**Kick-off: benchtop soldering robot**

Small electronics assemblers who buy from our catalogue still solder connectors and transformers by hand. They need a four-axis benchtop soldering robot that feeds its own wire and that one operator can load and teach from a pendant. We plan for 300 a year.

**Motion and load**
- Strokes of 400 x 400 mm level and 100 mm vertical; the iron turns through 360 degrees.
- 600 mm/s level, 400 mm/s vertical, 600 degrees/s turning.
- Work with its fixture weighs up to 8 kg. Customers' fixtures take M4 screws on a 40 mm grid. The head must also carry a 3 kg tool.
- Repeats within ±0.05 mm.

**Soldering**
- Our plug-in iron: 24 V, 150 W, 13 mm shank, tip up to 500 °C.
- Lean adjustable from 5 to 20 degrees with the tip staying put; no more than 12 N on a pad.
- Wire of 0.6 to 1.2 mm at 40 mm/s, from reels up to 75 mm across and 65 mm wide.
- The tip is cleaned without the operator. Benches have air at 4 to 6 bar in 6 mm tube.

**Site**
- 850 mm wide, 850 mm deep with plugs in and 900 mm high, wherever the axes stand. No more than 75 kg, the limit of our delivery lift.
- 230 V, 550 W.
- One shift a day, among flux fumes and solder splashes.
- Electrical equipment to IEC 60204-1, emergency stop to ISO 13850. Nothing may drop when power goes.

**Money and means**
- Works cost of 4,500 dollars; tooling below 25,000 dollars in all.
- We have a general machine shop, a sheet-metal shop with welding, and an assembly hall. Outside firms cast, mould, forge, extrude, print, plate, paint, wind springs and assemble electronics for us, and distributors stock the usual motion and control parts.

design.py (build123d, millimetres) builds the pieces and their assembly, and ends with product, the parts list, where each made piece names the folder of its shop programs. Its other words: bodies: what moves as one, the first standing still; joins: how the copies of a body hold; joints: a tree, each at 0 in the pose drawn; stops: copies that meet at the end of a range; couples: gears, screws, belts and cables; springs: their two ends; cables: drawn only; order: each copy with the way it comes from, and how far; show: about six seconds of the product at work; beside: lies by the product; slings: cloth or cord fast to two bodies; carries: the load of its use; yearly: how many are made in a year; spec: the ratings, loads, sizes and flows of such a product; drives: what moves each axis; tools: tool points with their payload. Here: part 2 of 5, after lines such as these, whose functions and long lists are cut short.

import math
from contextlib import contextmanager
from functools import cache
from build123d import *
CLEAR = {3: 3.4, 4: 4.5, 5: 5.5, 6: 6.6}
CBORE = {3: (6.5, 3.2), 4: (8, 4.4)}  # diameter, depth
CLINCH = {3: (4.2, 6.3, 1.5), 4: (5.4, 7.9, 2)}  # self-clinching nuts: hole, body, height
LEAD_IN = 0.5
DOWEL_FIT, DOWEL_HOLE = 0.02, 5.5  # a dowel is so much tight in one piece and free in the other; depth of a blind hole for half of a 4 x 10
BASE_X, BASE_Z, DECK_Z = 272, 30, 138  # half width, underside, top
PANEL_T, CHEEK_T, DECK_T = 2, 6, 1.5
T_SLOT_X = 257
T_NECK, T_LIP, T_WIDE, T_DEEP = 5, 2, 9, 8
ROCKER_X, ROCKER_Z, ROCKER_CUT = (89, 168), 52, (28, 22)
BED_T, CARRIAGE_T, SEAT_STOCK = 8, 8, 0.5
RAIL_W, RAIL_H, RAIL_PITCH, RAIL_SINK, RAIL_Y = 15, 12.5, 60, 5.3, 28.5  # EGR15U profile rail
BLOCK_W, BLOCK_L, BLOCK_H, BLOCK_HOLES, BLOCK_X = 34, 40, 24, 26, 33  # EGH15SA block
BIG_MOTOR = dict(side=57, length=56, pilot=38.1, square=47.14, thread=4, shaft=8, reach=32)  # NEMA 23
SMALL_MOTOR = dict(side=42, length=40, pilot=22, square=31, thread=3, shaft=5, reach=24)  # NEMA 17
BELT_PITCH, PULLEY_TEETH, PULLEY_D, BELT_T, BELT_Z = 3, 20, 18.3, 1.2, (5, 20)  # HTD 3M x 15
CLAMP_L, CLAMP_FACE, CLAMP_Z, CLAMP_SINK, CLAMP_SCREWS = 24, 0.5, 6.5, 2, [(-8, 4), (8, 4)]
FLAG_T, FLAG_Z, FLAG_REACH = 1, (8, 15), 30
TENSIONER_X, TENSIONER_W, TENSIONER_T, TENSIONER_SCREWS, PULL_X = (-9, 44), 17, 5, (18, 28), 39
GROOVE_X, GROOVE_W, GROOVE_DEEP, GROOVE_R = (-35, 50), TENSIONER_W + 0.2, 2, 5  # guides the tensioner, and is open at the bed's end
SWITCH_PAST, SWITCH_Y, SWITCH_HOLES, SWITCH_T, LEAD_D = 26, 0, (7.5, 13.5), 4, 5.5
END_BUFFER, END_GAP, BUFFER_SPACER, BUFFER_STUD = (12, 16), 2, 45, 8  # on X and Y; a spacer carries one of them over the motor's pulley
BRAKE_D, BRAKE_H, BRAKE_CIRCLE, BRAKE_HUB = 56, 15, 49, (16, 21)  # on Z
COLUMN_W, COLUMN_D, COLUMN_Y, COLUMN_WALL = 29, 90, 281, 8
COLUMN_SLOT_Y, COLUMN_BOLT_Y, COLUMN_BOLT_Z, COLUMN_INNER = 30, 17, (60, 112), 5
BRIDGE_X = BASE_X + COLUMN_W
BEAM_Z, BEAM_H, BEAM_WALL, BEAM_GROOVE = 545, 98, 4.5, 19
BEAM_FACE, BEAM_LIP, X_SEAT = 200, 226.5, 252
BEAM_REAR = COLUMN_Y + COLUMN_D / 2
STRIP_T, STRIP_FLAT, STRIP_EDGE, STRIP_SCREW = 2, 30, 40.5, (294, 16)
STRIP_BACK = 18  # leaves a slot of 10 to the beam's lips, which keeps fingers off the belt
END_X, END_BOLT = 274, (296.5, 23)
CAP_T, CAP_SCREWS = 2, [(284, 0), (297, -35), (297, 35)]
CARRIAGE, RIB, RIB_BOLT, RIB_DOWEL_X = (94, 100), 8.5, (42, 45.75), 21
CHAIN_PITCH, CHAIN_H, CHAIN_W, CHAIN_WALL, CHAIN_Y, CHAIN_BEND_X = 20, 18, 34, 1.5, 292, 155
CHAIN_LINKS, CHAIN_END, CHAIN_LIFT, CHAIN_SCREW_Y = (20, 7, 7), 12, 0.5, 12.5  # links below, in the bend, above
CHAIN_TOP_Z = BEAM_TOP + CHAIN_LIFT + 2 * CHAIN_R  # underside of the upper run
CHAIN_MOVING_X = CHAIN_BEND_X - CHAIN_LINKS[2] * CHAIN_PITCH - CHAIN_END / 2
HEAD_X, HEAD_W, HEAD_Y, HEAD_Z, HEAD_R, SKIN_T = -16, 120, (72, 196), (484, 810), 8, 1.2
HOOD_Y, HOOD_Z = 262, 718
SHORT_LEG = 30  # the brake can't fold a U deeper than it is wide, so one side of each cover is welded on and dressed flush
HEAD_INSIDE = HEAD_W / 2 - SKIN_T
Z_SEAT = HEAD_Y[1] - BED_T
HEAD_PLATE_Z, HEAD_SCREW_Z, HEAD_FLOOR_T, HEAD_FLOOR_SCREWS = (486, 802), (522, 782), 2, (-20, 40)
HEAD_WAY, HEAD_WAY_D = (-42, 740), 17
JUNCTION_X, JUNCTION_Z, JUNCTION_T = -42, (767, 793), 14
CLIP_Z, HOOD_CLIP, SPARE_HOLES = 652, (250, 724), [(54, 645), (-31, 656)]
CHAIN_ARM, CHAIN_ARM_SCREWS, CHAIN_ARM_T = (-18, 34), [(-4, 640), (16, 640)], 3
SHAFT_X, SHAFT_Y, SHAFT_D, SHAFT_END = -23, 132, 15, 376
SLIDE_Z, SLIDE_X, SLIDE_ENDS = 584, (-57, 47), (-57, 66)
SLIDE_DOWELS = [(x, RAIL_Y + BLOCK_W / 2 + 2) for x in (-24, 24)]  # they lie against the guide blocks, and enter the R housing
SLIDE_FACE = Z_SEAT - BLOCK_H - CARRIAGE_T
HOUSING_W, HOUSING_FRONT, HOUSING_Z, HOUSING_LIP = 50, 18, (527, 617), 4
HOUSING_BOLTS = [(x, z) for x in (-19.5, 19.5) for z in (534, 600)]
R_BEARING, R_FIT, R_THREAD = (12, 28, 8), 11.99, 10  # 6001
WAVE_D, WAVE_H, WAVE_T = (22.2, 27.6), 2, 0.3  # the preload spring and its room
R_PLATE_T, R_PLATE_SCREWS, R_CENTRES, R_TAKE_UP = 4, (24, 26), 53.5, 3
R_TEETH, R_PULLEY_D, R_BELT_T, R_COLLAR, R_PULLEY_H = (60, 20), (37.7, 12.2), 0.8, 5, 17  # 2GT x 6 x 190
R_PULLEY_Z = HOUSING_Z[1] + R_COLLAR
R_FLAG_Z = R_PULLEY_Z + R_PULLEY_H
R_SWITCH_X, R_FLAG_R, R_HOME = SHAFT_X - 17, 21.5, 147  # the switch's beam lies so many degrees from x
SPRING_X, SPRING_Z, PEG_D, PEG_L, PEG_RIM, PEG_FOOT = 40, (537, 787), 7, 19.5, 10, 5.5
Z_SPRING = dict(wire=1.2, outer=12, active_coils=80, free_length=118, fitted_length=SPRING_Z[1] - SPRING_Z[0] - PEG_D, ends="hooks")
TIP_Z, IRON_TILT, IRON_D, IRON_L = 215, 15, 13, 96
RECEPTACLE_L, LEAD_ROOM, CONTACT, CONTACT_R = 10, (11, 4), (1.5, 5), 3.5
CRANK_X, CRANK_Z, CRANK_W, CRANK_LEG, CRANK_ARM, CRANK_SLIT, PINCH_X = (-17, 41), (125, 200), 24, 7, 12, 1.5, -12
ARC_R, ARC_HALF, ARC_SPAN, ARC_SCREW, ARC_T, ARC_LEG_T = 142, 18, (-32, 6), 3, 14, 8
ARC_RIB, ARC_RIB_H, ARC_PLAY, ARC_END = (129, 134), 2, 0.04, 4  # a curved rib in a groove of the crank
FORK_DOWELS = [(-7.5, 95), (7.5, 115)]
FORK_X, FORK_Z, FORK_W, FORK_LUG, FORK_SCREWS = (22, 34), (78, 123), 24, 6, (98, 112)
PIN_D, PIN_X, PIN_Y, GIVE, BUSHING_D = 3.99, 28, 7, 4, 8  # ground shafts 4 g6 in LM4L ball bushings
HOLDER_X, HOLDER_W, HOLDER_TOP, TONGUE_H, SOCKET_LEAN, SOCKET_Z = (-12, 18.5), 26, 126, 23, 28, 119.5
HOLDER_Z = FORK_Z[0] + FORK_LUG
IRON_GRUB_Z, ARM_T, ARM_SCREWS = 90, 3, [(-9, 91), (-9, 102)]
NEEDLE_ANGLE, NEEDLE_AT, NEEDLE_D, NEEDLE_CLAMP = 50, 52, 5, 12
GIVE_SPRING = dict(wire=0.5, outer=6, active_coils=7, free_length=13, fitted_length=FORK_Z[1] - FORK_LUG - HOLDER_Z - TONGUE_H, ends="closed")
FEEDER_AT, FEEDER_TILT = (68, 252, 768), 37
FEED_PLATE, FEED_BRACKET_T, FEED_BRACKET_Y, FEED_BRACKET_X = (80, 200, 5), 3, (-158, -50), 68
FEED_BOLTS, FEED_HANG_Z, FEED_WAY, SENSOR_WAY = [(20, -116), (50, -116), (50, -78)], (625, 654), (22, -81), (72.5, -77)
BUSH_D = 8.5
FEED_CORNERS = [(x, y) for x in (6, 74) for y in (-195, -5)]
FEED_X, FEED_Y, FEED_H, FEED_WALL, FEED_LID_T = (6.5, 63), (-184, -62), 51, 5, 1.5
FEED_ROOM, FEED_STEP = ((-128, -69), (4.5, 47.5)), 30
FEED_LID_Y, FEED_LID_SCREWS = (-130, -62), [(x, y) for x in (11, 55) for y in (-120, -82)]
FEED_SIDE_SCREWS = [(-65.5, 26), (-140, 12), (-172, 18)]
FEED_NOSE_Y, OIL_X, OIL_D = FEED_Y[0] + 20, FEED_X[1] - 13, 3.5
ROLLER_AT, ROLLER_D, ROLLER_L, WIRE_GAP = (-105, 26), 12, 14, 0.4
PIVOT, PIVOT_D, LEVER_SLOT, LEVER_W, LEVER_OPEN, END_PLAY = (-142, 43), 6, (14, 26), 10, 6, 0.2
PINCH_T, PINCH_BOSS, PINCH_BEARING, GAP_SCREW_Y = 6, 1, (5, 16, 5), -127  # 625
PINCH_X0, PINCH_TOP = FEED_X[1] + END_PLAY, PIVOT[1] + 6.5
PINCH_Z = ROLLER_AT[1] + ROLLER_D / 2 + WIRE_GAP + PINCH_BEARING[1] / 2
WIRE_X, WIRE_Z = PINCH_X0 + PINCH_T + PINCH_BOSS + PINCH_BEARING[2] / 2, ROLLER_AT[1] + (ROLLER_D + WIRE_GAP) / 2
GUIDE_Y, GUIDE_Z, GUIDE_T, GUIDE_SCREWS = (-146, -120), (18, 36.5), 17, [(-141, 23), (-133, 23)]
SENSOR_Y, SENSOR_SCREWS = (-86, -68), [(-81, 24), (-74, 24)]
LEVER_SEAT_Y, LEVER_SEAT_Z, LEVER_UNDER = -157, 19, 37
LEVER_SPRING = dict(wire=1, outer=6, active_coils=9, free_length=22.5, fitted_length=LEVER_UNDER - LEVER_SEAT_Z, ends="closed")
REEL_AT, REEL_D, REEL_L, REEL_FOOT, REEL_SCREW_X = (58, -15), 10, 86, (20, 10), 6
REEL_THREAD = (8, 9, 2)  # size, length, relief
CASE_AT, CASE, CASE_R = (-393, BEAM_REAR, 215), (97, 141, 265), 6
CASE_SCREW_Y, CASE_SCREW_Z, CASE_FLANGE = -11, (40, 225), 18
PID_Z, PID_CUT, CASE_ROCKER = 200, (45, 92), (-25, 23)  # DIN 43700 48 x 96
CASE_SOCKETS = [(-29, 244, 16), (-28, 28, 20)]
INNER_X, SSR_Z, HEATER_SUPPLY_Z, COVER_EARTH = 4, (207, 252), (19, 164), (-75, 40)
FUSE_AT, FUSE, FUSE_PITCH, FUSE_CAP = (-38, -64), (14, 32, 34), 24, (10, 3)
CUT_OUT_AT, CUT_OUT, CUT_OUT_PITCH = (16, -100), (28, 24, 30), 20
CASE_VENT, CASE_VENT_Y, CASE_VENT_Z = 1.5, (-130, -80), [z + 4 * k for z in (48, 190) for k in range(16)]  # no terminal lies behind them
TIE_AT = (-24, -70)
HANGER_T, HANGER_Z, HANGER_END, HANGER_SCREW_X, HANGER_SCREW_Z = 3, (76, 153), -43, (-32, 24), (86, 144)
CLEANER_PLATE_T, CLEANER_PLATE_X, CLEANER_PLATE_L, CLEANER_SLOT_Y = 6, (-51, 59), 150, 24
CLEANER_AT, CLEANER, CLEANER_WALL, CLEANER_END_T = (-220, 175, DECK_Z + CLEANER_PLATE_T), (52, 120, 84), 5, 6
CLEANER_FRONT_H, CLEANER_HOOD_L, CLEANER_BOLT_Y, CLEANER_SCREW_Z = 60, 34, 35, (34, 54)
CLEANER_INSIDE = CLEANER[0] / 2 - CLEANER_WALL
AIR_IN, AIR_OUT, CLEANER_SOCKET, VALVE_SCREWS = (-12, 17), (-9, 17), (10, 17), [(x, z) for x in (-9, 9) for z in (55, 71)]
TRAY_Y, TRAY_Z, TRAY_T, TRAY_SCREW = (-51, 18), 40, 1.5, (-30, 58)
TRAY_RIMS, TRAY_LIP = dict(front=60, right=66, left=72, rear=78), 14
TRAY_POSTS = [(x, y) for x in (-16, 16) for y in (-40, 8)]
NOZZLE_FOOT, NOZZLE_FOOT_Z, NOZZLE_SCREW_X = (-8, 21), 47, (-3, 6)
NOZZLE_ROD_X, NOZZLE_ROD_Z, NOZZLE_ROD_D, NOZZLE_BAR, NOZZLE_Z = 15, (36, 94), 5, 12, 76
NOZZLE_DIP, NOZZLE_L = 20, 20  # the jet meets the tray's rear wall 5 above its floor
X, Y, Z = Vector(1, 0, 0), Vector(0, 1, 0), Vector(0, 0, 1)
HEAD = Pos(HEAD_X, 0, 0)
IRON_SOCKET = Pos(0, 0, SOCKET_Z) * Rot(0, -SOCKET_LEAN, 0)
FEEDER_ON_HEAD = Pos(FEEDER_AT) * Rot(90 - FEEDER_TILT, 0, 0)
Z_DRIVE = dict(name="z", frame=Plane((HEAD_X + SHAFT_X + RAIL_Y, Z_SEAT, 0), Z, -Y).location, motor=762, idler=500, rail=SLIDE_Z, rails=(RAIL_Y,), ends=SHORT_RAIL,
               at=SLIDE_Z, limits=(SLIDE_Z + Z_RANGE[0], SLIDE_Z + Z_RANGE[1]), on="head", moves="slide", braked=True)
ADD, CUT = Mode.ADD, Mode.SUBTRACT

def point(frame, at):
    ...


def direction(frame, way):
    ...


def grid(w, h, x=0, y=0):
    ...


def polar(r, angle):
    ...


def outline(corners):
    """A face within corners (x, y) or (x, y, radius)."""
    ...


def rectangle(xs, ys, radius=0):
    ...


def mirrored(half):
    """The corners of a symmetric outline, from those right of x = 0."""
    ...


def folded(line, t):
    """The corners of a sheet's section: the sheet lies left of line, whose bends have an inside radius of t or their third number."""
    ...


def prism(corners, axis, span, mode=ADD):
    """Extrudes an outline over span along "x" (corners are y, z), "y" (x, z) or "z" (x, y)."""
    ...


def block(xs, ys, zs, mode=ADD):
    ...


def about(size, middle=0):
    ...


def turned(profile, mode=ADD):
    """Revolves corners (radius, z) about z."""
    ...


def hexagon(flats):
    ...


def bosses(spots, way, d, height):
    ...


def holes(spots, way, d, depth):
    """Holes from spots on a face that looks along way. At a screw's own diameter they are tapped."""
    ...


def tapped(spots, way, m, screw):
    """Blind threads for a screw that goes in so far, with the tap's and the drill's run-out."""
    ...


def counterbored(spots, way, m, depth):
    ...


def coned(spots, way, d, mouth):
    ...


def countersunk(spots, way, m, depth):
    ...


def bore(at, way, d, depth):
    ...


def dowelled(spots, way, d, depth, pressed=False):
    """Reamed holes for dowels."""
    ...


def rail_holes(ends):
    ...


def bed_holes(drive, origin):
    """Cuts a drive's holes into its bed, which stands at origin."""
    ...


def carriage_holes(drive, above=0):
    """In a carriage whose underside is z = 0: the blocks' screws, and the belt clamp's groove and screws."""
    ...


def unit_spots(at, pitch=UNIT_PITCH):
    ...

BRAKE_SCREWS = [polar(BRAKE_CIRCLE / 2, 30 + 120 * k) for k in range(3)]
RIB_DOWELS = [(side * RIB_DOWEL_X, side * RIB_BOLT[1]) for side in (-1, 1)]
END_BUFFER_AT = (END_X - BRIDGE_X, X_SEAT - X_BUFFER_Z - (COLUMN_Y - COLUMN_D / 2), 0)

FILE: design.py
def make_beam_end():
    """From the column's front edge to the beam's cover; y = 0 lies on the column."""
    face, half = BEAM_FACE + STRIP_T - (COLUMN_Y - COLUMN_D / 2), BEAM_H / 2
    shoulder, lip = face + STRIP_BACK + 1, BEAM_LIP - (COLUMN_Y - COLUMN_D / 2)
    section = mirrored([(STRIP_FLAT - 3, face), (STRIP_EDGE - 3, shoulder, 5.5), (half, shoulder), (half, 0)])
    with BuildPart() as end:
        prism([(c[1], c[0], *c[2:]) for c in section], "x", (END_X - BRIDGE_X, 0))
        block((END_X - BRIDGE_X, -COLUMN_WALL), (lip - 1, 0), about(BEAM_H), CUT)
        spots = [(END_BOLT[0] - BRIDGE_X, face, z) for z in about(2 * END_BOLT[1])]
        holes(spots, -Y, CLEAR[3], -face)
        holes(spots, -Y, CBORE[3][0], -face - 23)
        tapped([(STRIP_SCREW[0] - BRIDGE_X, face, z) for z in about(2 * STRIP_SCREW[1])], -Y, 4, 8)
        tapped([END_BUFFER_AT], -X, 4, BUFFER_STUD)
    return end.part


def make_beam_cover():
    with BuildPart() as cover:
        prism(folded([(STRIP_BACK, STRIP_EDGE), (0, STRIP_FLAT), (0, -STRIP_FLAT), (STRIP_BACK, -STRIP_EDGE)], STRIP_T), "x", about(2 * BRIDGE_X))
        holes([(x, 0, z) for x, z in grid(2 * STRIP_SCREW[0], 2 * STRIP_SCREW[1])], -Y, CLEAR[4], STRIP_T)
    return cover.part


def make_top_cap():
    with BuildPart() as cap:
        prism(rectangle((0, COLUMN_W), about(COLUMN_D), 1), "z", (0, CAP_T))
        holes([(x - BASE_X, y) for x, y in CAP_SCREWS], -Z, CLEAR[3], CAP_T)
    return cap.part


# ---------------------------------------------------------------- head
EDGE_Y = HEAD_Y[1] - BED_T / 2  # the middle of the head plate's edges
RIB_BOLTS = grid(2 * RIB_BOLT[0], 2 * RIB_BOLT[1], 0, BEAM_Z)


def make_head_plate():
    low, top = HEAD_PLATE_Z
    with BuildPart() as plate:
        prism(mirrored([(HEAD_INSIDE, low), (HEAD_INSIDE, top - 12), (HEAD_INSIDE - 2, top)]), "y", (Z_SEAT, HEAD_Y[1]))  # tapered, to lead the cover on
        holes([(x, Z_SEAT, BEAM_Z + z) for x, z in CLAMP_SCREWS], -Y, CBORE[3][0], BED_T)  # a key reaches the X belt's clamp with the head on
        bed_holes(Z_DRIVE, HEAD)
        counterbored([(x, Z_SEAT, z) for x, z in RIB_BOLTS], -Y, 4, BED_T)
        dowelled([(x, Z_SEAT, BEAM_Z + z) for x, z in RIB_DOWELS], -Y, 4, BED_T)
        holes([(x, Z_SEAT, z) for x, z in SPARE_HOLES], -Y, 3, BED_T)  # spare threads for cable clips
        holes([(x, Z_SEAT, z) for x, z in (*CHAIN_ARM_SCREWS, (SPRING_X, SPRING_Z[1]))], -Y, 4, BED_T)
        holes([(HEAD_WAY[0], Z_SEAT, HEAD_WAY[1])], -Y, HEAD_WAY_D, BED_T)
        holes([(JUNCTION_X, Z_SEAT, z) for z in JUNCTION_Z], -Y, 3, BED_T)
        tapped([(-HEAD_INSIDE, EDGE_Y, CLIP_Z)], -X, 3, 6)
        for side in (-1, 1):
            tapped([(side * HEAD_INSIDE, EDGE_Y, z) for z in HEAD_SCREW_Z], X * side, 3, 5)
        tapped([(HEAD_INSIDE, EDGE_Y, z) for z in FEED_HANG_Z], X, 4, 8)
        tapped([(x, EDGE_Y, HEAD_PLATE_Z[0]) for x in HEAD_FLOOR_SCREWS], -Z, 3, 6)
    return plate.part


def head_inside(rear, gap=0):
    half, front, radius = HEAD_INSIDE - gap, HEAD_Y[0] + SKIN_T + gap, HEAD_R - SKIN_T - gap
    return [(-half, front, radius), (half, front, radius), (half, rear), (-half, rear)]


def make_head_cover():
    half, radius = HEAD_W / 2, HEAD_R - SKIN_T
    with BuildPart() as cover:
        prism(folded([(-half, HOOD_Y), (-half, HEAD_Y[0], radius), (half, HEAD_Y[0], radius), (half, HEAD_Y[0] + SHORT_LEG)], SKIN_T), "z", HEAD_Z)
        block(about(HEAD_W), (HEAD_Y[1], HOOD_Y), (HEAD_Z[0], HOOD_Z), CUT)
        holes([(-half, EDGE_Y, z) for z in (*HEAD_SCREW_Z, CLIP_Z)], -X, CLEAR[3], SKIN_T)
        holes([(-half, *HOOD_CLIP)], -X, CLINCH[3][0], SKIN_T)
    return cover.part


def make_head_side():
    half = HEAD_W / 2
    with BuildPart() as side:
        block((HEAD_INSIDE, half), (HEAD_Y[0] + SHORT_LEG, HOOD_Y), HEAD_Z)
        block((HEAD_INSIDE, half), (HEAD_Y[1], HOOD_Y), (HEAD_Z[0], HOOD_Z), CUT)
        holes([(half, EDGE_Y, z) for z in HEAD_SCREW_Z], X, CLEAR[3], SKIN_T)
        holes([(half, EDGE_Y, z) for z in FEED_HANG_Z], X, CLEAR[4], SKIN_T)
    return side.part


def make_head_lid():
    """Roof and rear of the hood over the Z motor, welded into the cover."""
    with BuildPart() as lid:
        prism(folded([(HOOD_Y, HOOD_Z), (HOOD_Y, HEAD_Z[1]), (HEAD_Y[1], HEAD_Z[1])], SKIN_T), "x", about(2 * HEAD_INSIDE))
        prism(head_inside(HEAD_Y[1]), "z", (HEAD_Z[1] - SKIN_T, HEAD_Z[1]))
    return lid.part


def make_head_floor():
    with BuildPart() as floor:
        prism(head_inside(HEAD_Y[1], 0.5), "z", (0, HEAD_FLOOR_T))
        holes([(SHAFT_X, SHAFT_Y)], -Z, SHAFT_D + 3, HEAD_FLOOR_T)
        holes([(x, EDGE_Y) for x in HEAD_FLOOR_SCREWS], -Z, CLEAR[3], HEAD_FLOOR_T)
    return floor.part


CHAIN_ARM_Z = CHAIN_TOP_Z - CHAIN_LIFT


def make_chain_arm():
    with BuildPart() as arm:
        prism(folded([(CHAIN_Y + CHAIN_W / 2, CHAIN_ARM_Z), (HEAD_Y[1], CHAIN_ARM_Z), (HEAD_Y[1], CHAIN_ARM_SCREWS[0][1] - 11)], CHAIN_ARM_T), "x", CHAIN_ARM)
        block(about(10, SHAFT_X + RAIL_Y), (HEAD_Y[1], HEAD_Y[1] + 16), (CHAIN_ARM_Z - 16, CHAIN_ARM_Z), CUT)  # the Z home switch's lead passes
        holes([(x, HEAD_Y[1], z) for x, z in CHAIN_ARM_SCREWS], -Y, CLEAR[4], CHAIN_ARM_T)
        holes([(CHAIN_MOVING_X - HEAD_X, y, CHAIN_ARM_Z) for y in about(2 * CHAIN_SCREW_Y, CHAIN_Y)], Z, 3, CHAIN_ARM_T)
    return arm.part


def on_slide(x, z):
    """A place on the head, in the Z slide's own frame."""
    return z - SLIDE_Z, SHAFT_X + RAIL_Y - x


def make_z_slide():
    with BuildPart() as slide:
        block(SLIDE_ENDS, [on_slide(x, 0)[1] for x in SLIDE_X], (0, CARRIAGE_T))
        carriage_holes(Z_DRIVE)
        holes([on_slide(SHAFT_X + x, z) for x, z in HOUSING_BOLTS] + [on_slide(SPRING_X, SPRING_Z[0])], -Z, 4, CARRIAGE_T)
        holes([on_slide(R_SWITCH_X - x, R_FLAG_Z + FLAG_T / 2) for x in SWITCH_HOLES], -Z, 3, CARRIAGE_T)
        dowelled(SLIDE_DOWELS, -Z, 4, CARRIAGE_T, pressed=True)
    return slide.part


def make_spring_peg():  # a spool for the spring's hook
    r, rim, hole = PEG_D / 2, PEG_RIM / 2, CLEAR[4] / 2
    with BuildPart() as peg:
        turned([(hole, 0), (rim, 0), (rim, PEG_FOOT), (r, PEG_FOOT), (r, PEG_L - 1), (rim, PEG_L - 1), (rim, PEG_L), (hole, PEG_L)])
    return peg.part


def coil(spring):
    with BuildPart() as tube:
        turned(rectangle((spring["outer"] / 2 - spring["wire"], spring["outer"] / 2), (0, spring["fitted_length"])))
    return tube.part


def make_z_spring():  # takes the slide's own weight off the motor
    return coil(Z_SPRING)


R_BORE = R_BEARING[1] + 0.02


def make_r_housing():  # both bearings are bonded in one bore, 76 apart
    low, high = HOUSING_Z
    with BuildPart() as housing:
        block(about(HOUSING_W), (-HOUSING_FRONT, SLIDE_FACE - SHAFT_Y), (0, high - low))
        bore((0, 0, high - low), Z, R_BORE, high - low - HOUSING_LIP)
        holes([(0, 0)], -Z, R_BEARING[1] - 4, HOUSING_LIP)
        holes([(x, -HOUSING_FRONT, z - low) for x, z in HOUSING_BOLTS], -Y, CLEAR[4], HOUSING_FRONT + SLIDE_FACE - SHAFT_Y)
        tapped([(*at, high - low) for at in grid(*R_PLATE_SCREWS)], Z, 3, 6)
        dowelled([(RAIL_Y - y, SLIDE_FACE - SHAFT_Y, SLIDE_Z + x - low) for x, y in SLIDE_DOWELS], Y, 4, DOWEL_HOLE + 1)
    return housing.part


def make_r_motor_plate():  # also presses the wave spring on the upper bearing
    with BuildPart() as plate:
        prism(rectangle((-HOUSING_W / 2, R_CENTRES + 24), about(42), 3), "z", (0, R_PLATE_T))
        holes([(0, 0)], -Z, R_BEARING[1] - 7, R_PLATE_T)
        with BuildSketch() as slots:  # the motor slides to tension the belt
            with Locations((R_CENTRES, 0)):
                SlotCenterToCenter(R_TAKE_UP, SMALL_MOTOR["pilot"] + 0.5)
            with Locations(grid(SMALL_MOTOR["square"], SMALL_MOTOR["square"], R_CENTRES)):
                SlotCenterToCenter(R_TAKE_UP, CLEAR[3])
        extrude(slots.sketch, amount=R_PLATE_T, mode=CUT)
        countersunk([(*at, R_PLATE_T) for at in grid(*R_PLATE_SCREWS)], Z, 3, R_PLATE_T)
    return plate.part


R_SHOULDER_Z = HOUSING_Z[0] + HOUSING_LIP
R_UPPER_Z = HOUSING_Z[1] - WAVE_H  # the upper bearing's top
R_SPACER, R_COLLAR_L = R_UPPER_Z - R_SHOULDER_Z - 2 * R_BEARING[2], R_PULLEY_Z - R_UPPER_Z
R_FLAT, R_GRUB_Z, R_NECK_Z, R_RELIEF, R_THREAD_L = 4, R_FLAG_Z - 4, R_FLAG_Z - 3, 2, 11


def make_tool_shaft():
    shoulder, neck = R_SHOULDER_Z - SHAFT_END, R_NECK_Z - SHAFT_END
    r, fit, thread, c = SHAFT_D / 2, R_FIT / 2, R_THREAD / 2, LEAD_IN
    with BuildPart() as shaft:
        turned([(0, 0), (r - c, 0), (r, c), (r, shoulder), (fit, shoulder), (fit, neck - c), (fit - c, neck), (thread - 0.7, neck), (thread - 0.7, neck + R_RELIEF),
                (thread, neck + R_RELIEF), (thread, neck + R_THREAD_L - 0.7), (thread - 0.7, neck + R_THREAD_L), (0, neck + R_THREAD_L)])
        block((R_FLAT, r), about(SHAFT_D), (R_GRUB_Z - 3 - SHAFT_END, neck + R_THREAD_L), CUT)  # flat for the pulley's set screw and the flag
    return shaft.part


def sleeve(inside, outside, length):
    with BuildPart() as ring:
        turned(rectangle((inside / 2, outside / 2), (0, length)))
    return ring.part


def make_inner_spacer():
    return sleeve(R_BEARING[0] + 0.1, SHAFT_D + 1, R_SPACER)


def make_pulley_collar():
    return sleeve(R_BEARING[0] + 0.1, SHAFT_D + 1, R_COLLAR_L)


def make_r_flag():
    """A half disc: the switch is dark from 0 to 180 degrees and lit from -180 to 0, so homing always turns toward 0."""
    with BuildPart() as flag:
        Cylinder(R_FLAG_R, FLAG_T, 180, rotation=(0, 0, R_HOME - 180), align=None)
        bosses([(0, 0)], Z, 22, FLAG_T)
        with BuildSketch() as hole:  # keyed by the shaft's flat
            Circle(R_THREAD / 2 + 0.1)
            with Locations((R_FLAT + 0.05, 0)):
                Rectangle(R_THREAD, R_THREAD, align=(Align.MIN, Align.CENTER), mode=CUT)
        extrude(hole.sketch, amount=FLAG_T, mode=CUT)
    return flag.part


# ---------------------------------------------------------------- iron holder
ARC_SCREWS = [polar(ARC_R, angle) for angle in (-ARC_SCREW, ARC_SCREW)]
NEEDLE_SPOT = polar(NEEDLE_AT, -NEEDLE_ANGLE)


def arc_band(radii, span, xs, mode=ADD):
    """A band about the tip, between two angles from upright."""
    section = Plane.XZ.location * outline(rectangle(xs, radii))
    revolve(Rot(-span[1], 0, 0) * section, Axis.X, span[1] - span[0], mode=mode)


def make_crank():
    (left, right), (low, top) = CRANK_X, CRANK_Z
    with BuildPart() as crank:
        prism([(left, top - CRANK_ARM), (right - CRANK_LEG, top - CRANK_ARM, 5.5), (right - CRANK_LEG, low), (right, low), (right, top, 2), (left, top)], "y", about(CRANK_W))
        bore((0, 0, top), Z, SHAFT_D, CRANK_ARM)
        block((left, 0), about(CRANK_SLIT), (top - CRANK_ARM, top), CUT)
        holes([(PINCH_X, CRANK_W / 2, top - CRANK_ARM / 2)], Y, CLEAR[4], CRANK_W / 2)
        holes([(PINCH_X, -CRANK_W / 2, top - CRANK_ARM / 2)], -Y, 4, CRANK_W / 2)
        holes([(right, *at) for at in ARC_SCREWS], X, 4, CRANK_LEG)
        arc_band((ARC_RIB[0] - ARC_PLAY / 2, ARC_RIB[1] + ARC_PLAY / 2), about(20), (right - ARC_RIB_H - 0.2, right), CUT)
    return crank.part


def make_arc_plate():
    """Its rib and slot are struck about the tip, so that the iron tilts from 1 to 25 degrees without the tip moving."""
    plane, middle, span = Plane.YZ.offset(CRANK_X[1]), 90 - sum(ARC_SPAN) / 2, ARC_SPAN[1] - ARC_SPAN[0]
    with BuildPart() as plate:
        with BuildSketch(plane):
            with BuildLine():
                inner = CenterArc((0, 0), ARC_R - ARC_HALF, middle - span / 2, span)
                outer = CenterArc((0, 0), ARC_R + ARC_HALF, middle - span / 2, span)
                Line(inner @ 0, outer @ 0)
                Line(inner @ 1, outer @ 1)
            make_face()
            fillet(vertices().sort_by_distance((0, 0))[2:], 4)
        extrude(amount=ARC_T)
        leg = polar(ARC_R - ARC_HALF, ARC_SPAN[1])[0]
        prism([(-leg, FORK_SCREWS[0] - 7, 3), (leg, FORK_SCREWS[0] - 7, 3), (leg, ARC_R - ARC_HALF + 2), (-leg, ARC_R - ARC_HALF + 2)], "x", (CRANK_X[1], CRANK_X[1] + ARC_LEG_T))
        fillet(plate.edges().filter_by(Axis.X).sort_by_distance((CRANK_X[1], -leg, ARC_R - ARC_HALF - 1))[0], 5.5)
        for width, floor in ((CLEAR[4], 0), (CBORE[4][0], ARC_T - CBORE[4][1])):
            with BuildSketch(plane.offset(floor)):
                SlotArc(Edge.make_circle(ARC_R, Plane.XY, middle - span / 2 + ARC_END, middle + span / 2 - ARC_END), width)
            extrude(amount=ARC_T, mode=CUT)
        counterbored([(CRANK_X[1] + ARC_LEG_T, 0, z) for z in FORK_SCREWS], X, 4, ARC_LEG_T)
        arc_band(ARC_RIB, ARC_SPAN, (CRANK_X[1] - ARC_RIB_H, CRANK_X[1]))
        dowelled([(CRANK_X[1], *at) for at in FORK_DOWELS], -X, 4, DOWEL_HOLE)
    return plate.part


def make_slide_fork():
    with BuildPart() as fork:
        block((FORK_X[0], CRANK_X[1]), about(FORK_W), FORK_Z)
        block(FORK_X, about(FORK_W), (HOLDER_Z, FORK_Z[1] - FORK_LUG), CUT)
        holes([(PIN_X, y, FORK_Z[1]) for y in (-PIN_Y, PIN_Y)], Z, PIN_D - 0.02, FORK_Z[1] - FORK_Z[0])  # press fit
        holes([(PIN_X, 0, FORK_Z[1])], Z, 3, FORK_LUG)
        holes([(CRANK_X[1], 0, z) for z in FORK_SCREWS], X, 4, CRANK_X[1] - FORK_X[1])
        dowelled([(CRANK_X[1], *at) for at in FORK_DOWELS], X, 4, CRANK_X[1] - FORK_X[1], pressed=True)
    return fork.part


def make_iron_block():
    (left, right), lean, tongue = HOLDER_X, math.tan(math.radians(SOCKET_LEAN)), HOLDER_Z + TONGUE_H
    with BuildPart() as holder:
        prism([(left, HOLDER_Z), (FORK_X[1] - 0.5, HOLDER_Z), (FORK_X[1] - 0.5, tongue), (right, tongue, 5.2), (right, HOLDER_TOP),
               ((HOLDER_TOP - SOCKET_Z) / lean, HOLDER_TOP), (left, SOCKET_Z + left * lean)], "y", about(HOLDER_W))
        bore((0, 0, HOLDER_Z), -Z, IRON_D, IRON_L + RECEPTACLE_L - HOLDER_Z)
        holes([(0, 0, IRON_L + RECEPTACLE_L)], -Z, *LEAD_ROOM)  # the slack of the receptacle's leads lies here, behind the socket
        tapped([IRON_SOCKET.position], direction(IRON_SOCKET, Z), 16, 7)
        holes([(PIN_X, y, HOLDER_Z) for y in (-PIN_Y, PIN_Y)], -Z, BUSHING_D + 0.03, TONGUE_H)
        holes([(0, HOLDER_W / 2, IRON_GRUB_Z)], Y, 4, HOLDER_W / 2)
        holes([(0, HOLDER_W / 2, IRON_L + RECEPTACLE_L / 2)], Y, 3, HOLDER_W / 2)
        tapped([(left, *at) for at in ARM_SCREWS], -X, 3, 5)
    return holder.part


def make_give_spring():  # the pair and the iron's weight press the tip with 5 to 9 N
    return coil(GIVE_SPRING)


def make_needle_arm():
    (y, z), (top_y, top_z), knee = NEEDLE_SPOT, ARM_SCREWS[1], ARM_SCREWS[0][1] - 12
    with BuildPart() as arm:
        prism([(top_y + 5, top_z + 5, 4), (top_y - 5, top_z + 5, 4), (top_y - 5, knee + 3, 6), (y - 9, z - 2, 5), (y + 3, z - 10, 5), (top_y + 5, knee - 3, 10)],
              "x", (HOLDER_X[0] - ARM_T, HOLDER_X[0]))
        holes([(HOLDER_X[0], *at) for at in (*ARM_SCREWS, NEEDLE_SPOT)], X, CLEAR[3], ARM_T)
    return arm.part


def make_needle_clamp():
    right = NEEDLE_D / 2 + 4
    with BuildPart() as clamp:
        block((HOLDER_X[0], right), about(NEEDLE_CLAMP), about(NEEDLE_CLAMP))
        holes([(0, 0, NEEDLE_CLAMP / 2)], Z, NEEDLE_D + 0.1, NEEDLE_CLAMP)
        tapped([(HOLDER_X[0], 0, 0)], -X, 3, 5)
        holes([(right, 0, 0)], X, 3, right)
    return clamp.part


# ---------------------------------------------------------------- wire feeder
FEED_SIDE = HEAD_W / 2 - FEEDER_AT[0]  # the head's side, in the feeder's frame
FEED_HANGS = [point(FEEDER_ON_HEAD.inverse(), (HEAD_W / 2 + FEED_BRACKET_T, EDGE_Y, z)) for z in FEED_HANG_Z]

REEL_SCREWS = [(REEL_AT[0] + x, REEL_AT[1]) for x in (-REEL_SCREW_X, REEL_SCREW_X)]
MOTOR_SCREWS = grid(SMALL_MOTOR["square"], SMALL_MOTOR["square"], *ROLLER_AT)


def make_feeder_bracket():
    face, (low, high) = -FEED_PLATE[2], FEED_BRACKET_Y
    with BuildPart() as bracket:
        prism(folded([(FEED_BRACKET_X, face), (FEED_SIDE, face), (FEED_SIDE, face - 44)], FEED_BRACKET_T), "y", FEED_BRACKET_Y)
        prism([(low + 30, face - 44), (high, face - 22), (high, face - 44)], "x", (FEED_SIDE, FEED_SIDE + FEED_BRACKET_T), CUT)
        fillet(bracket.edges().filter_by(Axis.Z).group_by(Axis.X)[-1], 4)
        holes([(*at, face) for at in FEED_BOLTS], Z, CLEAR[4], FEED_BRACKET_T)
        holes([(*FEED_WAY, face)], Z, BUSH_D, FEED_BRACKET_T)
        holes(FEED_HANGS, X, CLEAR[4], FEED_BRACKET_T)
    return bracket.part


def make_feeder_plate():
    width, length, t = FEED_PLATE
    with BuildPart() as plate:
        prism(rectangle((0, width), (-length, 0), 1), "z", (-t, 0))
        holes(FEED_CORNERS, Z, 4, t)
        holes(FEED_BOLTS, Z, CLEAR[4], t)
        holes(REEL_SCREWS, Z, CLEAR[3], t)
        holes([FEED_WAY, SENSOR_WAY], Z, BUSH_D, t)
    return plate.part


def feeder_section():
    return [(FEED_Y[0], 0), (FEED_Y[1], 0), (FEED_Y[1], FEED_H), (FEED_NOSE_Y, FEED_H, 14), (FEED_NOSE_Y, FEED_STEP, 5.5), (FEED_Y[0] + 4, FEED_STEP)]


def make_feeder_body():
    (left, right), (room_y, room_z) = FEED_X, FEED_ROOM
    with BuildPart() as body:
        prism(feeder_section(), "x", FEED_X)
        prism(rectangle(room_y, room_z, 5.5), "x", (left, right - FEED_WALL), CUT)  # the motor's room
        prism(rectangle(LEVER_SLOT, (FEED_Y[0] - 5, PIVOT[0] + 9), 3.5), "z", (FEED_STEP, FEED_H), CUT)
        holes([(right, *ROLLER_AT)], X, SMALL_MOTOR["pilot"] + 0.5, FEED_WALL)
        countersunk([(right, *at) for at in MOTOR_SCREWS], X, 3, FEED_WALL)
        holes([(right, *PIVOT)], X, PIVOT_D + 0.07, right - left)
        holes([(right, *at) for at in SENSOR_SCREWS], X, 3, FEED_WALL)
        tapped([(right, *at) for at in GUIDE_SCREWS], X, 3, 6.2)
        tapped([(left, *at) for at in FEED_SIDE_SCREWS], -X, 3, 4.5)
        holes([(sum(LEVER_SLOT) / 2, LEVER_SEAT_Y, FEED_STEP)], Z, LEVER_SPRING["outer"] + 0.5, FEED_STEP - LEVER_SEAT_Z)
        holes([(*at, 0) for at in FEED_BOLTS], -Z, 4, room_z[0] + 1)
        holes([(*FEED_WAY, 0)], -Z, BUSH_D, room_z[0] + 5.5)
        holes([(OIL_X, PIVOT[0], FEED_H)], Z, OIL_D, FEED_H - PIVOT[1])  # two oil holes for the lever's shaft
        holes([(OIL_X, FEED_NOSE_Y, PIVOT[1])], -Y, OIL_D, PIVOT[0] - FEED_NOSE_Y)
        holes([(*at, FEED_H) for at in FEED_LID_SCREWS], Z, 3, FEED_H - room_z[1])
    return body.part


def make_feeder_side():
    with BuildPart() as side:
        prism(feeder_section(), "x", (FEED_X[0] - FEED_LID_T, FEED_X[0]))
        holes([(FEED_X[0], *at) for at in FEED_SIDE_SCREWS], X, CLEAR[3], FEED_LID_T)
    return side.part


def make_feeder_lid():
    with BuildPart() as lid:
        prism(rectangle((FEED_X[0] - FEED_LID_T, FEED_X[1]), FEED_LID_Y, 1), "z", (0, FEED_LID_T))
        holes(FEED_LID_SCREWS, -Z, CLEAR[3], FEED_LID_T)
    return lid.part


def make_feed_roller():
    """Hardened, and knurled where the wire runs."""
    r, hole = ROLLER_D / 2, SMALL_MOTOR["shaft"] / 2 + 0.015
    with BuildPart() as roller:
        turned([(hole, 0), (r, 0), (r, ROLLER_L - LEAD_IN), (r - LEAD_IN, ROLLER_L), (hole, ROLLER_L)])
        holes([(r, 0, 3)], X, 3, r)
    return roller.part


LEVER_X = about(LEVER_W, LEVER_SLOT[1] - END_PLAY - LEVER_W / 2)
PIVOT_X = (FEED_X[0] + 1, PINCH_X0 + PINCH_T + 1)
PIVOT_GRUBS = (sum(LEVER_X) / 2, PINCH_X0 + PINCH_T / 2)
PIVOT_FLAT, PIVOT_FLAT_L = 2.5, 4.5


def make_lever_shaft():
    r, c = PIVOT_D / 2, LEAD_IN
    with BuildPart() as shaft:
        turned([(0, PIVOT_X[0]), (r - c, PIVOT_X[0]), (r, PIVOT_X[0] + c), (r, PIVOT_X[1] - c), (r - c, PIVOT_X[1]), (0, PIVOT_X[1])])
        for at in PIVOT_GRUBS:
            block((PIVOT_FLAT, r), about(PIVOT_D), about(PIVOT_FLAT_L, at), CUT)
    return shaft.part


def make_release_lever():
    y, z = PIVOT
    with BuildPart() as lever:
        prism([(y + 6, LEVER_UNDER, 5), (y + 6, z + 6.5, 3), (y - 18, z + 6.5, 12), (y - 34, z - 5, 2), (y - 34, z - 9.5), (y - 28, z - 9.5), (y - 22, LEVER_UNDER, 4)], "x", LEVER_X)
        holes([(LEVER_X[0], y, z)], -X, PIVOT_D + 0.03, LEVER_W)
        holes([(PIVOT_GRUBS[0], y, z + 6.5)], Z, 3, 6.5)
    return lever.part


def make_pinch_arm():
    (y, z), end, face = PIVOT, ROLLER_AT[0], PINCH_X0 + PINCH_T
    with BuildPart() as arm:
        prism([(y - 6, z - 5.5, 5), (end - 10, z - 5.5, 6), (end - 5, PINCH_Z - 5, 3), (end + 5, PINCH_Z - 5, 4), (end + 5, PINCH_TOP, 6), (y - 6, PINCH_TOP, 3)], "x", (PINCH_X0, face))
        bosses([(face, end, PINCH_Z)], X, 8, PINCH_BOSS)
        holes([(face + PINCH_BOSS, end, PINCH_Z)], X, 5, PINCH_T + PINCH_BOSS)
        holes([(face, y, z)], X, PIVOT_D + 0.03, PINCH_T)
        holes([(PIVOT_GRUBS[1], y, PINCH_TOP)], Z, 3, PINCH_TOP - z)
        holes([(PIVOT_GRUBS[1], GAP_SCREW_Y, PINCH_TOP)], Z, 3, 12)
    return arm.part


def make_lever_spring():  # 40 N on the lever pinch the wire with 16 N
    return coil(LEVER_SPRING)


def make_outlet_guide():
    face = FEED_X[1] + GUIDE_T
    with BuildPart() as guide:
        block((FEED_X[1], face), GUIDE_Y, GUIDE_Z)
        counterbored([(face, *at) for at in GUIDE_SCREWS], X, 3, GUIDE_T)
        holes([(WIRE_X, GUIDE_Y[1], WIRE_Z)], Y, 2, GUIDE_Y[1] - GUIDE_Y[0])
        coned([(WIRE_X, GUIDE_Y[1], WIRE_Z)], Y, 2, 4.5)
        tapped([(WIRE_X, GUIDE_Y[0], WIRE_Z)], -Y, 5, 6)
    return guide.part


def make_reel_post():
    (foot, high), r, thread, (_, length, relief) = REEL_FOOT, REEL_D / 2, REEL_THREAD[0] / 2, REEL_THREAD
    with BuildPart() as post:
        turned([(0, 0), (foot / 2, 0), (foot / 2, high), (r, high), (r, REEL_L), (thread - 0.9, REEL_L), (thread - 0.9, REEL_L + relief), (thread, REEL_L + relief),
                (thread, REEL_L + length - 0.8), (thread - 0.8, REEL_L + length), (0, REEL_L + length)])
        tapped([(x, 0, 0) for x in (-REEL_SCREW_X, REEL_SCREW_X)], -Z, 3, 5)
    return post.part


# ---------------------------------------------------------------- temperature controller
CASE_INSIDE = CASE[0] / 2 - SKIN_T
HANGER_SCREWS = [(x, z) for x in HANGER_SCREW_X for z in HANGER_SCREW_Z]
FUSE_SCREWS = [(FUSE_AT[0], y) for y in about(FUSE_PITCH, FUSE_AT[1])]
CUT_OUT_SCREWS = unit_spots(CUT_OUT_AT, CUT_OUT_PITCH)
HANGER_X = -BASE_X - CASE_AT[0]  # the column's inner face
HANGER_BOLTS = [(COLUMN_Y - BEAM_REAR + y, z) for y in (-COLUMN_SLOT_Y, COLUMN_SLOT_Y) for z in HANGER_SCREW_Z]


def make_controller_chassis():
    t, half, front, high = PANEL_T, CASE_INSIDE, -CASE[1] + SKIN_T + 0.6, CASE[2]
    with BuildPart() as chassis:
        prism(folded([(-3 * t - 4, 0), (0, 0), (0, high), (-3 * t - 4, high)], t), "x", about(2 * half - 4 * t))
        prism(folded([(half, -CASE_FLANGE), (half, 0), (-half, 0), (-half, -CASE_FLANGE)], t), "z", (2 * t, high - 2 * t))
        for z in (0, high - t):
            prism(mirrored([(half - 0.6, front, CASE_R - SKIN_T), (half - 0.6, -3 * t)]), "z", (z, z + t))
        holes(FUSE_SCREWS + CUT_OUT_SCREWS, -Z, CLEAR[3], t)
        holes([FUSE_AT], -Z, FUSE_CAP[0] + 0.5, t)  # the fuse is changed from outside
        holes([(*TIE_AT, high)], Z, CLEAR[3], t)
        for x, z, d in CASE_SOCKETS:
            holes([(x, 0, z)], Y, d + 0.3, t)
        holes([(INNER_X, 0, z) for z in (*SSR_Z, *HEATER_SUPPLY_Z)], Y, CLEAR[3], t)
        holes([(x, 0, z) for x, z in HANGER_SCREWS], Y, CLINCH[4][0], t)
        for side in (-1, 1):
            holes([(side * half, CASE_SCREW_Y, z) for z in CASE_SCREW_Z], X * side, CLINCH[3][0], t)
    return chassis.part


def make_controller_cover():
    half, front, radius = CASE[0] / 2, -CASE[1], CASE_R - SKIN_T
    with BuildPart() as cover:
        prism(folded([(-half, 0), (-half, front, radius), (half, front, radius), (half, front + SHORT_LEG)], SKIN_T), "z", (0, CASE[2]))
        block(about(PID_CUT[0]), about(4, front), about(PID_CUT[1], PID_Z), CUT)
        block(about(ROCKER_CUT[1], CASE_ROCKER[0]), about(4, front), about(ROCKER_CUT[0], CASE_ROCKER[1]), CUT)
        holes([(-half, CASE_SCREW_Y, z) for z in CASE_SCREW_Z], -X, CLEAR[3], SKIN_T)
        for z in CASE_VENT_Z:
            block(about(4, -half), CASE_VENT_Y, about(CASE_VENT, z), CUT)
    return cover.part


def make_controller_side():
    half = CASE[0] / 2
    with BuildPart() as side:
        block((CASE_INSIDE, half), (SHORT_LEG - CASE[1], 0), (0, CASE[2]))
        holes([(half, CASE_SCREW_Y, z) for z in CASE_SCREW_Z], X, CLEAR[3], SKIN_T)
    return side.part


def make_controller_bracket():
    t = HANGER_T
    with BuildPart() as bracket:
        prism(folded([(HANGER_X + t, -COLUMN_D), (HANGER_X + t, t), (HANGER_END, t)], t), "z", HANGER_Z)
        holes([(x, t, z) for x, z in HANGER_SCREWS], Y, CLEAR[4], t)
        holes([(HANGER_X + t, *at) for at in HANGER_BOLTS], X, CLEAR[4], t)
    return bracket.part


# ---------------------------------------------------------------- tip cleaner
CLEANER_SLOT_X = -T_SLOT_X - CLEANER_AT[0]
CLEANER_END = CLEANER[1] / 2
CLEANER_SCREWS = [(side * (CLEANER_END - CLEANER_END_T / 2), z) for side in (-1, 1) for z in CLEANER_SCREW_Z]
NOZZLE_Y = -CLEANER_END - NOZZLE_BAR / 2
NOZZLE_HEAD_END = CLEANER_INSIDE - 0.5


def make_cleaner_plate():
    t = CLEANER_PLATE_T
    with BuildPart() as plate:
        prism(rectangle(CLEANER_PLATE_X, about(CLEANER_PLATE_L), 1), "z", (-t, 0))
        for y in (-CLEANER_SLOT_Y, CLEANER_SLOT_Y):
            prism(rectangle((CLEANER_PLATE_X[0] - 5, CLEANER_SLOT_X + 6), about(4.6, y), 2.3), "z", (-t, 0), CUT)
        countersunk([(0, y, -t) for y in (-CLEANER_BOLT_Y, CLEANER_BOLT_Y)], -Z, 4, t)
        holes(grid(15, 132, 39), Z, 4, t)
    return plate.part


def cleaner_section():
    return mirrored([(CLEANER[0] / 2, 0), (CLEANER[0] / 2, CLEANER[2]), (CLEANER_INSIDE, CLEANER[2]), (CLEANER_INSIDE, CLEANER_WALL)])


def make_cleaner_body():
    with BuildPart() as body:
        prism(cleaner_section(), "y", about(CLEANER[1]))
        holes([(0, y) for y in (-CLEANER_BOLT_Y, CLEANER_BOLT_Y)], -Z, 4, CLEANER_WALL)
        for side in (-1, 1):
            countersunk([(side * CLEANER[0] / 2, *at) for at in CLEANER_SCREWS], X * side, 3, CLEANER_WALL)
        holes([(-CLEANER[0] / 2, *TRAY_SCREW)], -X, CLEAR[3], CLEANER_WALL)
        dowelled(TRAY_POSTS, -Z, 4, CLEANER_WALL, pressed=True)
    return body.part


def cleaner_threads(spots):
    for side in (-1, 1):
        tapped([(side * CLEANER_INSIDE, *at) for at in spots], X * side, 3, 5)


def make_cleaner_front():
    with BuildPart() as wall:
        block(about(2 * CLEANER_INSIDE), (-CLEANER_END, CLEANER_END_T - CLEANER_END), (CLEANER_WALL, CLEANER_FRONT_H))
        holes([(AIR_OUT[0], -CLEANER_END, AIR_OUT[1])], -Y, 12, CLEANER_END_T)
        holes([(x, -CLEANER_END, NOZZLE_FOOT_Z) for x in NOZZLE_SCREW_X], -Y, 3, CLEANER_END_T)
        cleaner_threads(CLEANER_SCREWS[:2])
    return wall.part


def cleaner_hood_section():
    inner, top = CLEANER_END - CLEANER_END_T, CLEANER[2]
    return [(inner, CLEANER_WALL), (CLEANER_END, CLEANER_WALL), (CLEANER_END, top), (CLEANER_END - CLEANER_HOOD_L, top),
            (CLEANER_END - CLEANER_HOOD_L, top - CLEANER_END_T), (inner, top - CLEANER_END_T, 1)]


def make_cleaner_hood():
    with BuildPart() as hood:
        prism(cleaner_hood_section(), "x", about(2 * CLEANER_INSIDE))
        holes([(AIR_IN[0], CLEANER_END, AIR_IN[1])], Y, 12, CLEANER_END_T)
        holes([(CLEANER_SOCKET[0], CLEANER_END, CLEANER_SOCKET[1])], Y, 16, CLEANER_END_T)
        countersunk([(x, CLEANER_END, z) for x, z in VALVE_SCREWS], Y, 3, CLEANER_END_T)
        cleaner_threads(CLEANER_SCREWS[2:])
    return hood.part


def make_waste_tray():  # stands on four posts; the lip turns splashes back
    t, rim, (front, rear), xs = TRAY_T, TRAY_RIMS, TRAY_Y, (-CLEANER_INSIDE, CLEANER_INSIDE - 0.5)
    with BuildPart() as tray:
        prism(folded([(xs[0], rim["left"]), (xs[0], TRAY_Z), (xs[1], TRAY_Z), (xs[1], rim["right"])], t), "y", (front + 2 * t, rear - 2 * t))
        prism(folded([(front, rim["front"]), (front, TRAY_Z), (rear, TRAY_Z), (rear, rim["rear"]), (rear - TRAY_LIP, rim["rear"])], t), "x", (xs[0] + 2 * t, xs[1] - 2 * t))
        holes([(xs[0], *TRAY_SCREW)], -X, CLINCH[3][0], t)
    return tray.part


def nozzle_bar(xs, dip=0):
    """A bar that grips the nozzle's upright rod with a screw."""
    up = Vector(0, *polar(1, -dip))
    block(xs, about(NOZZLE_BAR), about(10))
    holes([X * NOZZLE_ROD_X + up * 10], up, NOZZLE_ROD_D + 0.1, 20)
    holes([(xs[1], 0, 0)], X, 3, xs[1] - NOZZLE_ROD_X)


def make_nozzle_foot():
    with BuildPart() as foot:
        nozzle_bar((NOZZLE_FOOT[0], NOZZLE_FOOT[1] + 1))
        holes([(x, -NOZZLE_BAR / 2, 0) for x in NOZZLE_SCREW_X], -Y, CLEAR[3], NOZZLE_BAR)
    return foot.part


def make_nozzle_head():
    with BuildPart() as head:
        nozzle_bar((-5, NOZZLE_HEAD_END), NOZZLE_DIP)
        holes([(0, -NOZZLE_BAR / 2, 0)], -Y, 5, NOZZLE_BAR)
    return head.part


def make_nozzle_rod():
    with BuildPart() as rod:
        bosses([(0, 0)], Z, NOZZLE_ROD_D, NOZZLE_ROD_Z[1] - NOZZLE_ROD_Z[0])
    return rod.part


# ---------------------------------------------------------------- bought: fasteners and bearings
@cache
def make_screw(name):
    """ISO4762, ISO7380, ISO10642 or ISO4026 by its name."""
    norm, size = name.split()
    m, length = (float(v) for v in size[1:].split("x"))
    r, tip = m / 2, min(0.12 * m, 0.6)
    shank = [(0, -length), (r - tip, -length), (r, tip - length)]
    cap = {3: 2.75, 4: 3.5, 5: 4.25, 6: 5}[m]
    head, top, key = {"ISO4762": ([(r, 0), (cap, 0), (cap, 0.9 * m), (cap - 0.1 * m, m)], m, 0.8 * m),
                      "ISO7380": ([(r, 0), (0.95 * m, 0), (0.95 * m, 0.08 * m), (0.78 * m, 0.33 * m), (0.42 * m, 0.55 * m)], 0.55 * m, 0.64 * m),
                      "ISO10642": ([(r, -0.62 * m), (1.12 * m, 0)], 0, 0.64 * m), "ISO4026": ([(r, 0)], 0, 0.5 * m)}[norm]
    with BuildPart() as screw:
        turned([*shank, *head, (0, top)])
        prism(hexagon(key), "z", (top - 0.4 * m, top), CUT)
    return screw.part


def nut(flats, m, high):
    with BuildPart() as part:
        prism(hexagon(flats), "z", (0, high))
        holes([(0, 0)], -Z, m, high)
    return part.part


def make_dome_nut():
    with BuildPart() as part:
        turned([(0, 0), (6.1, 0), (6.1, 15.6, 6), (0, 15.6)])
        prism(hexagon(13), "z", (0, 6.4))
        holes([(0, 0)], -Z, 8, 11)
    return part.part


def make_clinch_nut(m):
    hole, body, high = CLINCH[m]
    with BuildPart() as part:
        turned([(m / 2, -0.9), (hole / 2, -0.9), (hole / 2, 0), (body / 2, 0), (body / 2, high), (m / 2, high)])
    return part.part


def make_t_nut():  # z = 0 lies under the slot's lips
    with BuildPart() as part:
        block(about(T_WIDE - 0.4), about(12), (-4, 0))
        holes([(0, 0)], Z, 4, 4)
    return part.part


def make_standoff(flats, high, stud, m=3):
    with BuildPart() as part:
        prism(hexagon(flats), "z", (0, high))
        bosses([(0, 0)], -Z, m, stud)
        holes([(0, 0, high)], Z, m, min(high - 1, 10))
    return part.part


def make_pin(d, length):
    r, c = d / 2, d / 10
    with BuildPart() as pin:
        turned([(0, 0), (r - c, 0), (r, c), (r, length - c), (r - c, length), (0, length)])
    return pin.part


def make_wave_spring():
    """Three waves, which stand 0.2 higher than their room."""
    rise, steps = (WAVE_H + 0.2 - WAVE_T) / 2, 24
    section = Plane.XZ.location * outline(rectangle([d / 2 for d in WAVE_D], (0, WAVE_T)))
    with BuildPart() as spring:
        for start in (0, steps // 2):
            loft([Pos(0, 0, rise * (1 - math.cos(6 * math.pi * k / steps))) * Rot(0, 0, 360 * k / steps) * section for k in range(start, start + steps // 2 + 1)])
    return spring.part


def bearing_ring(size, outer):
    inside, outside, width = size
    race = inside + 0.32 * (outside - inside)
    return sleeve(race + 0.2, outside, width) if outer else sleeve(inside, race, width)


def make_stud_rubber(d, high, m, stud):
    with BuildPart() as part:
        turned([(0, -stud), (m / 2, -stud), (m / 2, 0), (d / 2, 0), (d / 2, high, d / 8), (0, high)])
    return part.part


# ---------------------------------------------------------------- bought: guides and drives
def make_rail(ends):
    half = RAIL_W / 2
    with BuildPart() as rail:
        prism(mirrored([(half, 0), (half, 4), (half - 1.5, 5.5), (half - 1.5, 8), (half, 9.5), (half, RAIL_H)]), "x", ends)
        spots = [(x, 0, RAIL_H) for x in rail_holes(ends)]
        holes(spots, Z, 4.5, RAIL_H)
        holes(spots, Z, 7.5, RAIL_SINK)
    return rail.part


def make_guide_block():
    half = RAIL_W / 2 + 0.05
    with BuildPart() as part:
        block(about(BLOCK_L - 16), about(BLOCK_W), (4.5, BLOCK_H))
        block(about(BLOCK_L), about(BLOCK_W - 1), (4.5, BLOCK_H - 1))  # ball returns and wipers
        prism(mirrored([(half, 0), (half, 4.6), (half - 1.5, 5.6), (half - 1.5, 7.9), (half, 9.4), (half, RAIL_H + 0.05)]), "x", about(BLOCK_L), CUT)
        holes([(0, y, BLOCK_H) for y in about(BLOCK_HOLES)], Z, 4, 6)
    return part.part


def make_stator(motor):
    """z = 0 is the flange; the lead's socket looks along -x."""
    half, length = motor["side"] / 2, motor["length"]
    with BuildPart() as stator:
        for span, corner in (((-9, 0), 2.5), ((9 - length, -9), 7), ((-length, 9 - length), 2.5)):
            prism(mirrored([(half - corner, -half), (half, corner - half), (half, half - corner), (half - corner, half)]), "z", span)
        bosses([(0, 0)], Z, motor["pilot"], 1.6)
        block((-half - 5, -half), about(14), (-length, 8 - length))
        holes([(0, 0, 1.6)], Z, motor["shaft"] + 0.1, length - 4)
        holes(grid(motor["square"], motor["square"]), Z, motor["thread"], 8)
    return stator.part


def make_rotor(motor):
    r, reach = motor["shaft"] / 2, motor["reach"]
    with BuildPart() as rotor:
        turned([(0, 5.7 - motor["length"]), (r, 5.7 - motor["length"]), (r, reach - 0.5), (r - 0.5, reach), (0, reach)])
        block((r - 0.5, r), about(2 * r), (4, reach), CUT)
    return rotor.part


def toothed(d, teeth, span, groove):
    """A timing pulley's rim between its flanges."""
    bosses([(0, 0, span[0])], Z, d, span[1] - span[0])
    holes([(*polar(d / 2 - groove / 8, 360 * k / teeth), span[1]) for k in range(teeth)], Z, groove, span[1] - span[0])


BELT_ROOM = (BELT_Z[0] - 0.5, BELT_Z[1] + 0.5)
PULLEY_GRUB_Z = BELT_Z[0] - 5.5


def make_pulley():
    with BuildPart() as pulley:
        toothed(PULLEY_D, PULLEY_TEETH, BELT_ROOM, 1.8)
        bosses([(0, 0, BELT_ROOM[0] - 1), (0, 0, BELT_ROOM[1])], Z, 24, 1)
        bosses([(0, 0, BELT_ROOM[0] - 9)], Z, 18, 8)
        holes([(0, 0, BLOCK_H)], Z, BIG_MOTOR["shaft"] + 0.02, 30)
        holes([(9, 0, PULLEY_GRUB_Z)], X, 4, 9)
    return pulley.part


TENSIONER_TOP = TENSIONER_T - GROOVE_DEEP
IDLER_TOP = TENSIONER_TOP + 11.5


def make_idler_wheel():  # the guide blocks pass beside its flanges
    with BuildPart() as wheel:
        toothed(PULLEY_D, PULLEY_TEETH, BELT_ROOM, 1.8)
        bosses([(0, 0, BELT_ROOM[0] - 1), (0, 0, BELT_ROOM[1])], Z, 22, 1)
        holes([(0, 0, BLOCK_H)], Z, 8.1, 30)
        holes([(0, 0, BLOCK_H)], Z, 11, BLOCK_H - IDLER_TOP + 0.5)
    return wheel.part


def belt(centres, first, second, t, span):
    # A toothed belt round pulleys of diameters first and second; only its back is drawn
    with BuildPart() as band:
        for more, mode in ((t, ADD), (0, CUT)):
            a, b = first / 2 + more, second / 2 + more
            sin = (a - b) / centres
            cos = math.sqrt(1 - sin * sin)
            with BuildSketch(Plane.XY.offset(span[0])) as loop:
                with BuildLine():
                    one = ThreePointArc((a * sin, a * cos), (-a, 0), (a * sin, -a * cos))
                    two = ThreePointArc((centres + b * sin, -b * cos), (centres + b, 0), (centres + b * sin, b * cos))
                    Line(one @ 1, two @ 0)
                    Line(two @ 1, one @ 0)
                make_face()
            extrude(loop.sketch, amount=span[1] - span[0], dir=Z, mode=mode)
    return band.part


def make_belt(drive):
    return belt(drive["motor"] - drive["idler"], PULLEY_D, PULLEY_D, BELT_T, BELT_Z)


def make_r_belt():
    return belt(R_CENTRES, *R_PULLEY_D, R_BELT_T, (1.5, 7.5))


def make_r_pulley(k):
    d, hub, hole = R_PULLEY_D[k], (25, 16)[k], (R_BEARING[0] + 0.01, SMALL_MOTOR["shaft"] + 0.02)[k]
    with BuildPart() as pulley:
        toothed(d, R_TEETH[k], (1, 8), 1.1)
        bosses([(0, 0, 0), (0, 0, 8)], Z, d + 4, 1)
        bosses([(0, 0, 9)], Z, hub, R_PULLEY_H - 9)
        holes([(0, 0)], -Z, hole, R_PULLEY_H)
        holes([(hub / 2, 0, R_GRUB_Z - R_PULLEY_Z)], X, 4 - k, hub / 2)
    return pulley.part


BRAKE_GRUB_Z = BRAKE_H + 3.5


def make_brake():  # z = 0 on its plate
    with BuildPart() as brake:
        bosses([(0, 0)], Z, BRAKE_D, BRAKE_H)
        holes([(0, 0)], -Z, BRAKE_HUB[0] + 1, BRAKE_H)
        holes(BRAKE_SCREWS, -Z, CLEAR[3], BRAKE_H)
    return brake.part


def make_brake_hub():  # its square, which drives the friction disc, isn't drawn
    d, length = BRAKE_HUB
    with BuildPart() as hub:
        bosses([(0, 0, 1)], Z, d, length)
        holes([(0, 0, 1)], -Z, BIG_MOTOR["shaft"] + 0.02, length)
        holes([(d / 2, 0, BRAKE_GRUB_Z)], X, 4, d / 2)
    return hub.part


def make_home_switch():
    with BuildPart() as switch:
        block((-3, SWITCH_HOLES[1] + 3.5), about(13), (0, SWITCH_T))
        for side in (-1, 1):
            block(about(6), (side * 2.5, side * 6.5), (SWITCH_T, 16))
        holes([(x, 0) for x in SWITCH_HOLES], -Z, 3.2, SWITCH_T)
    return switch.part
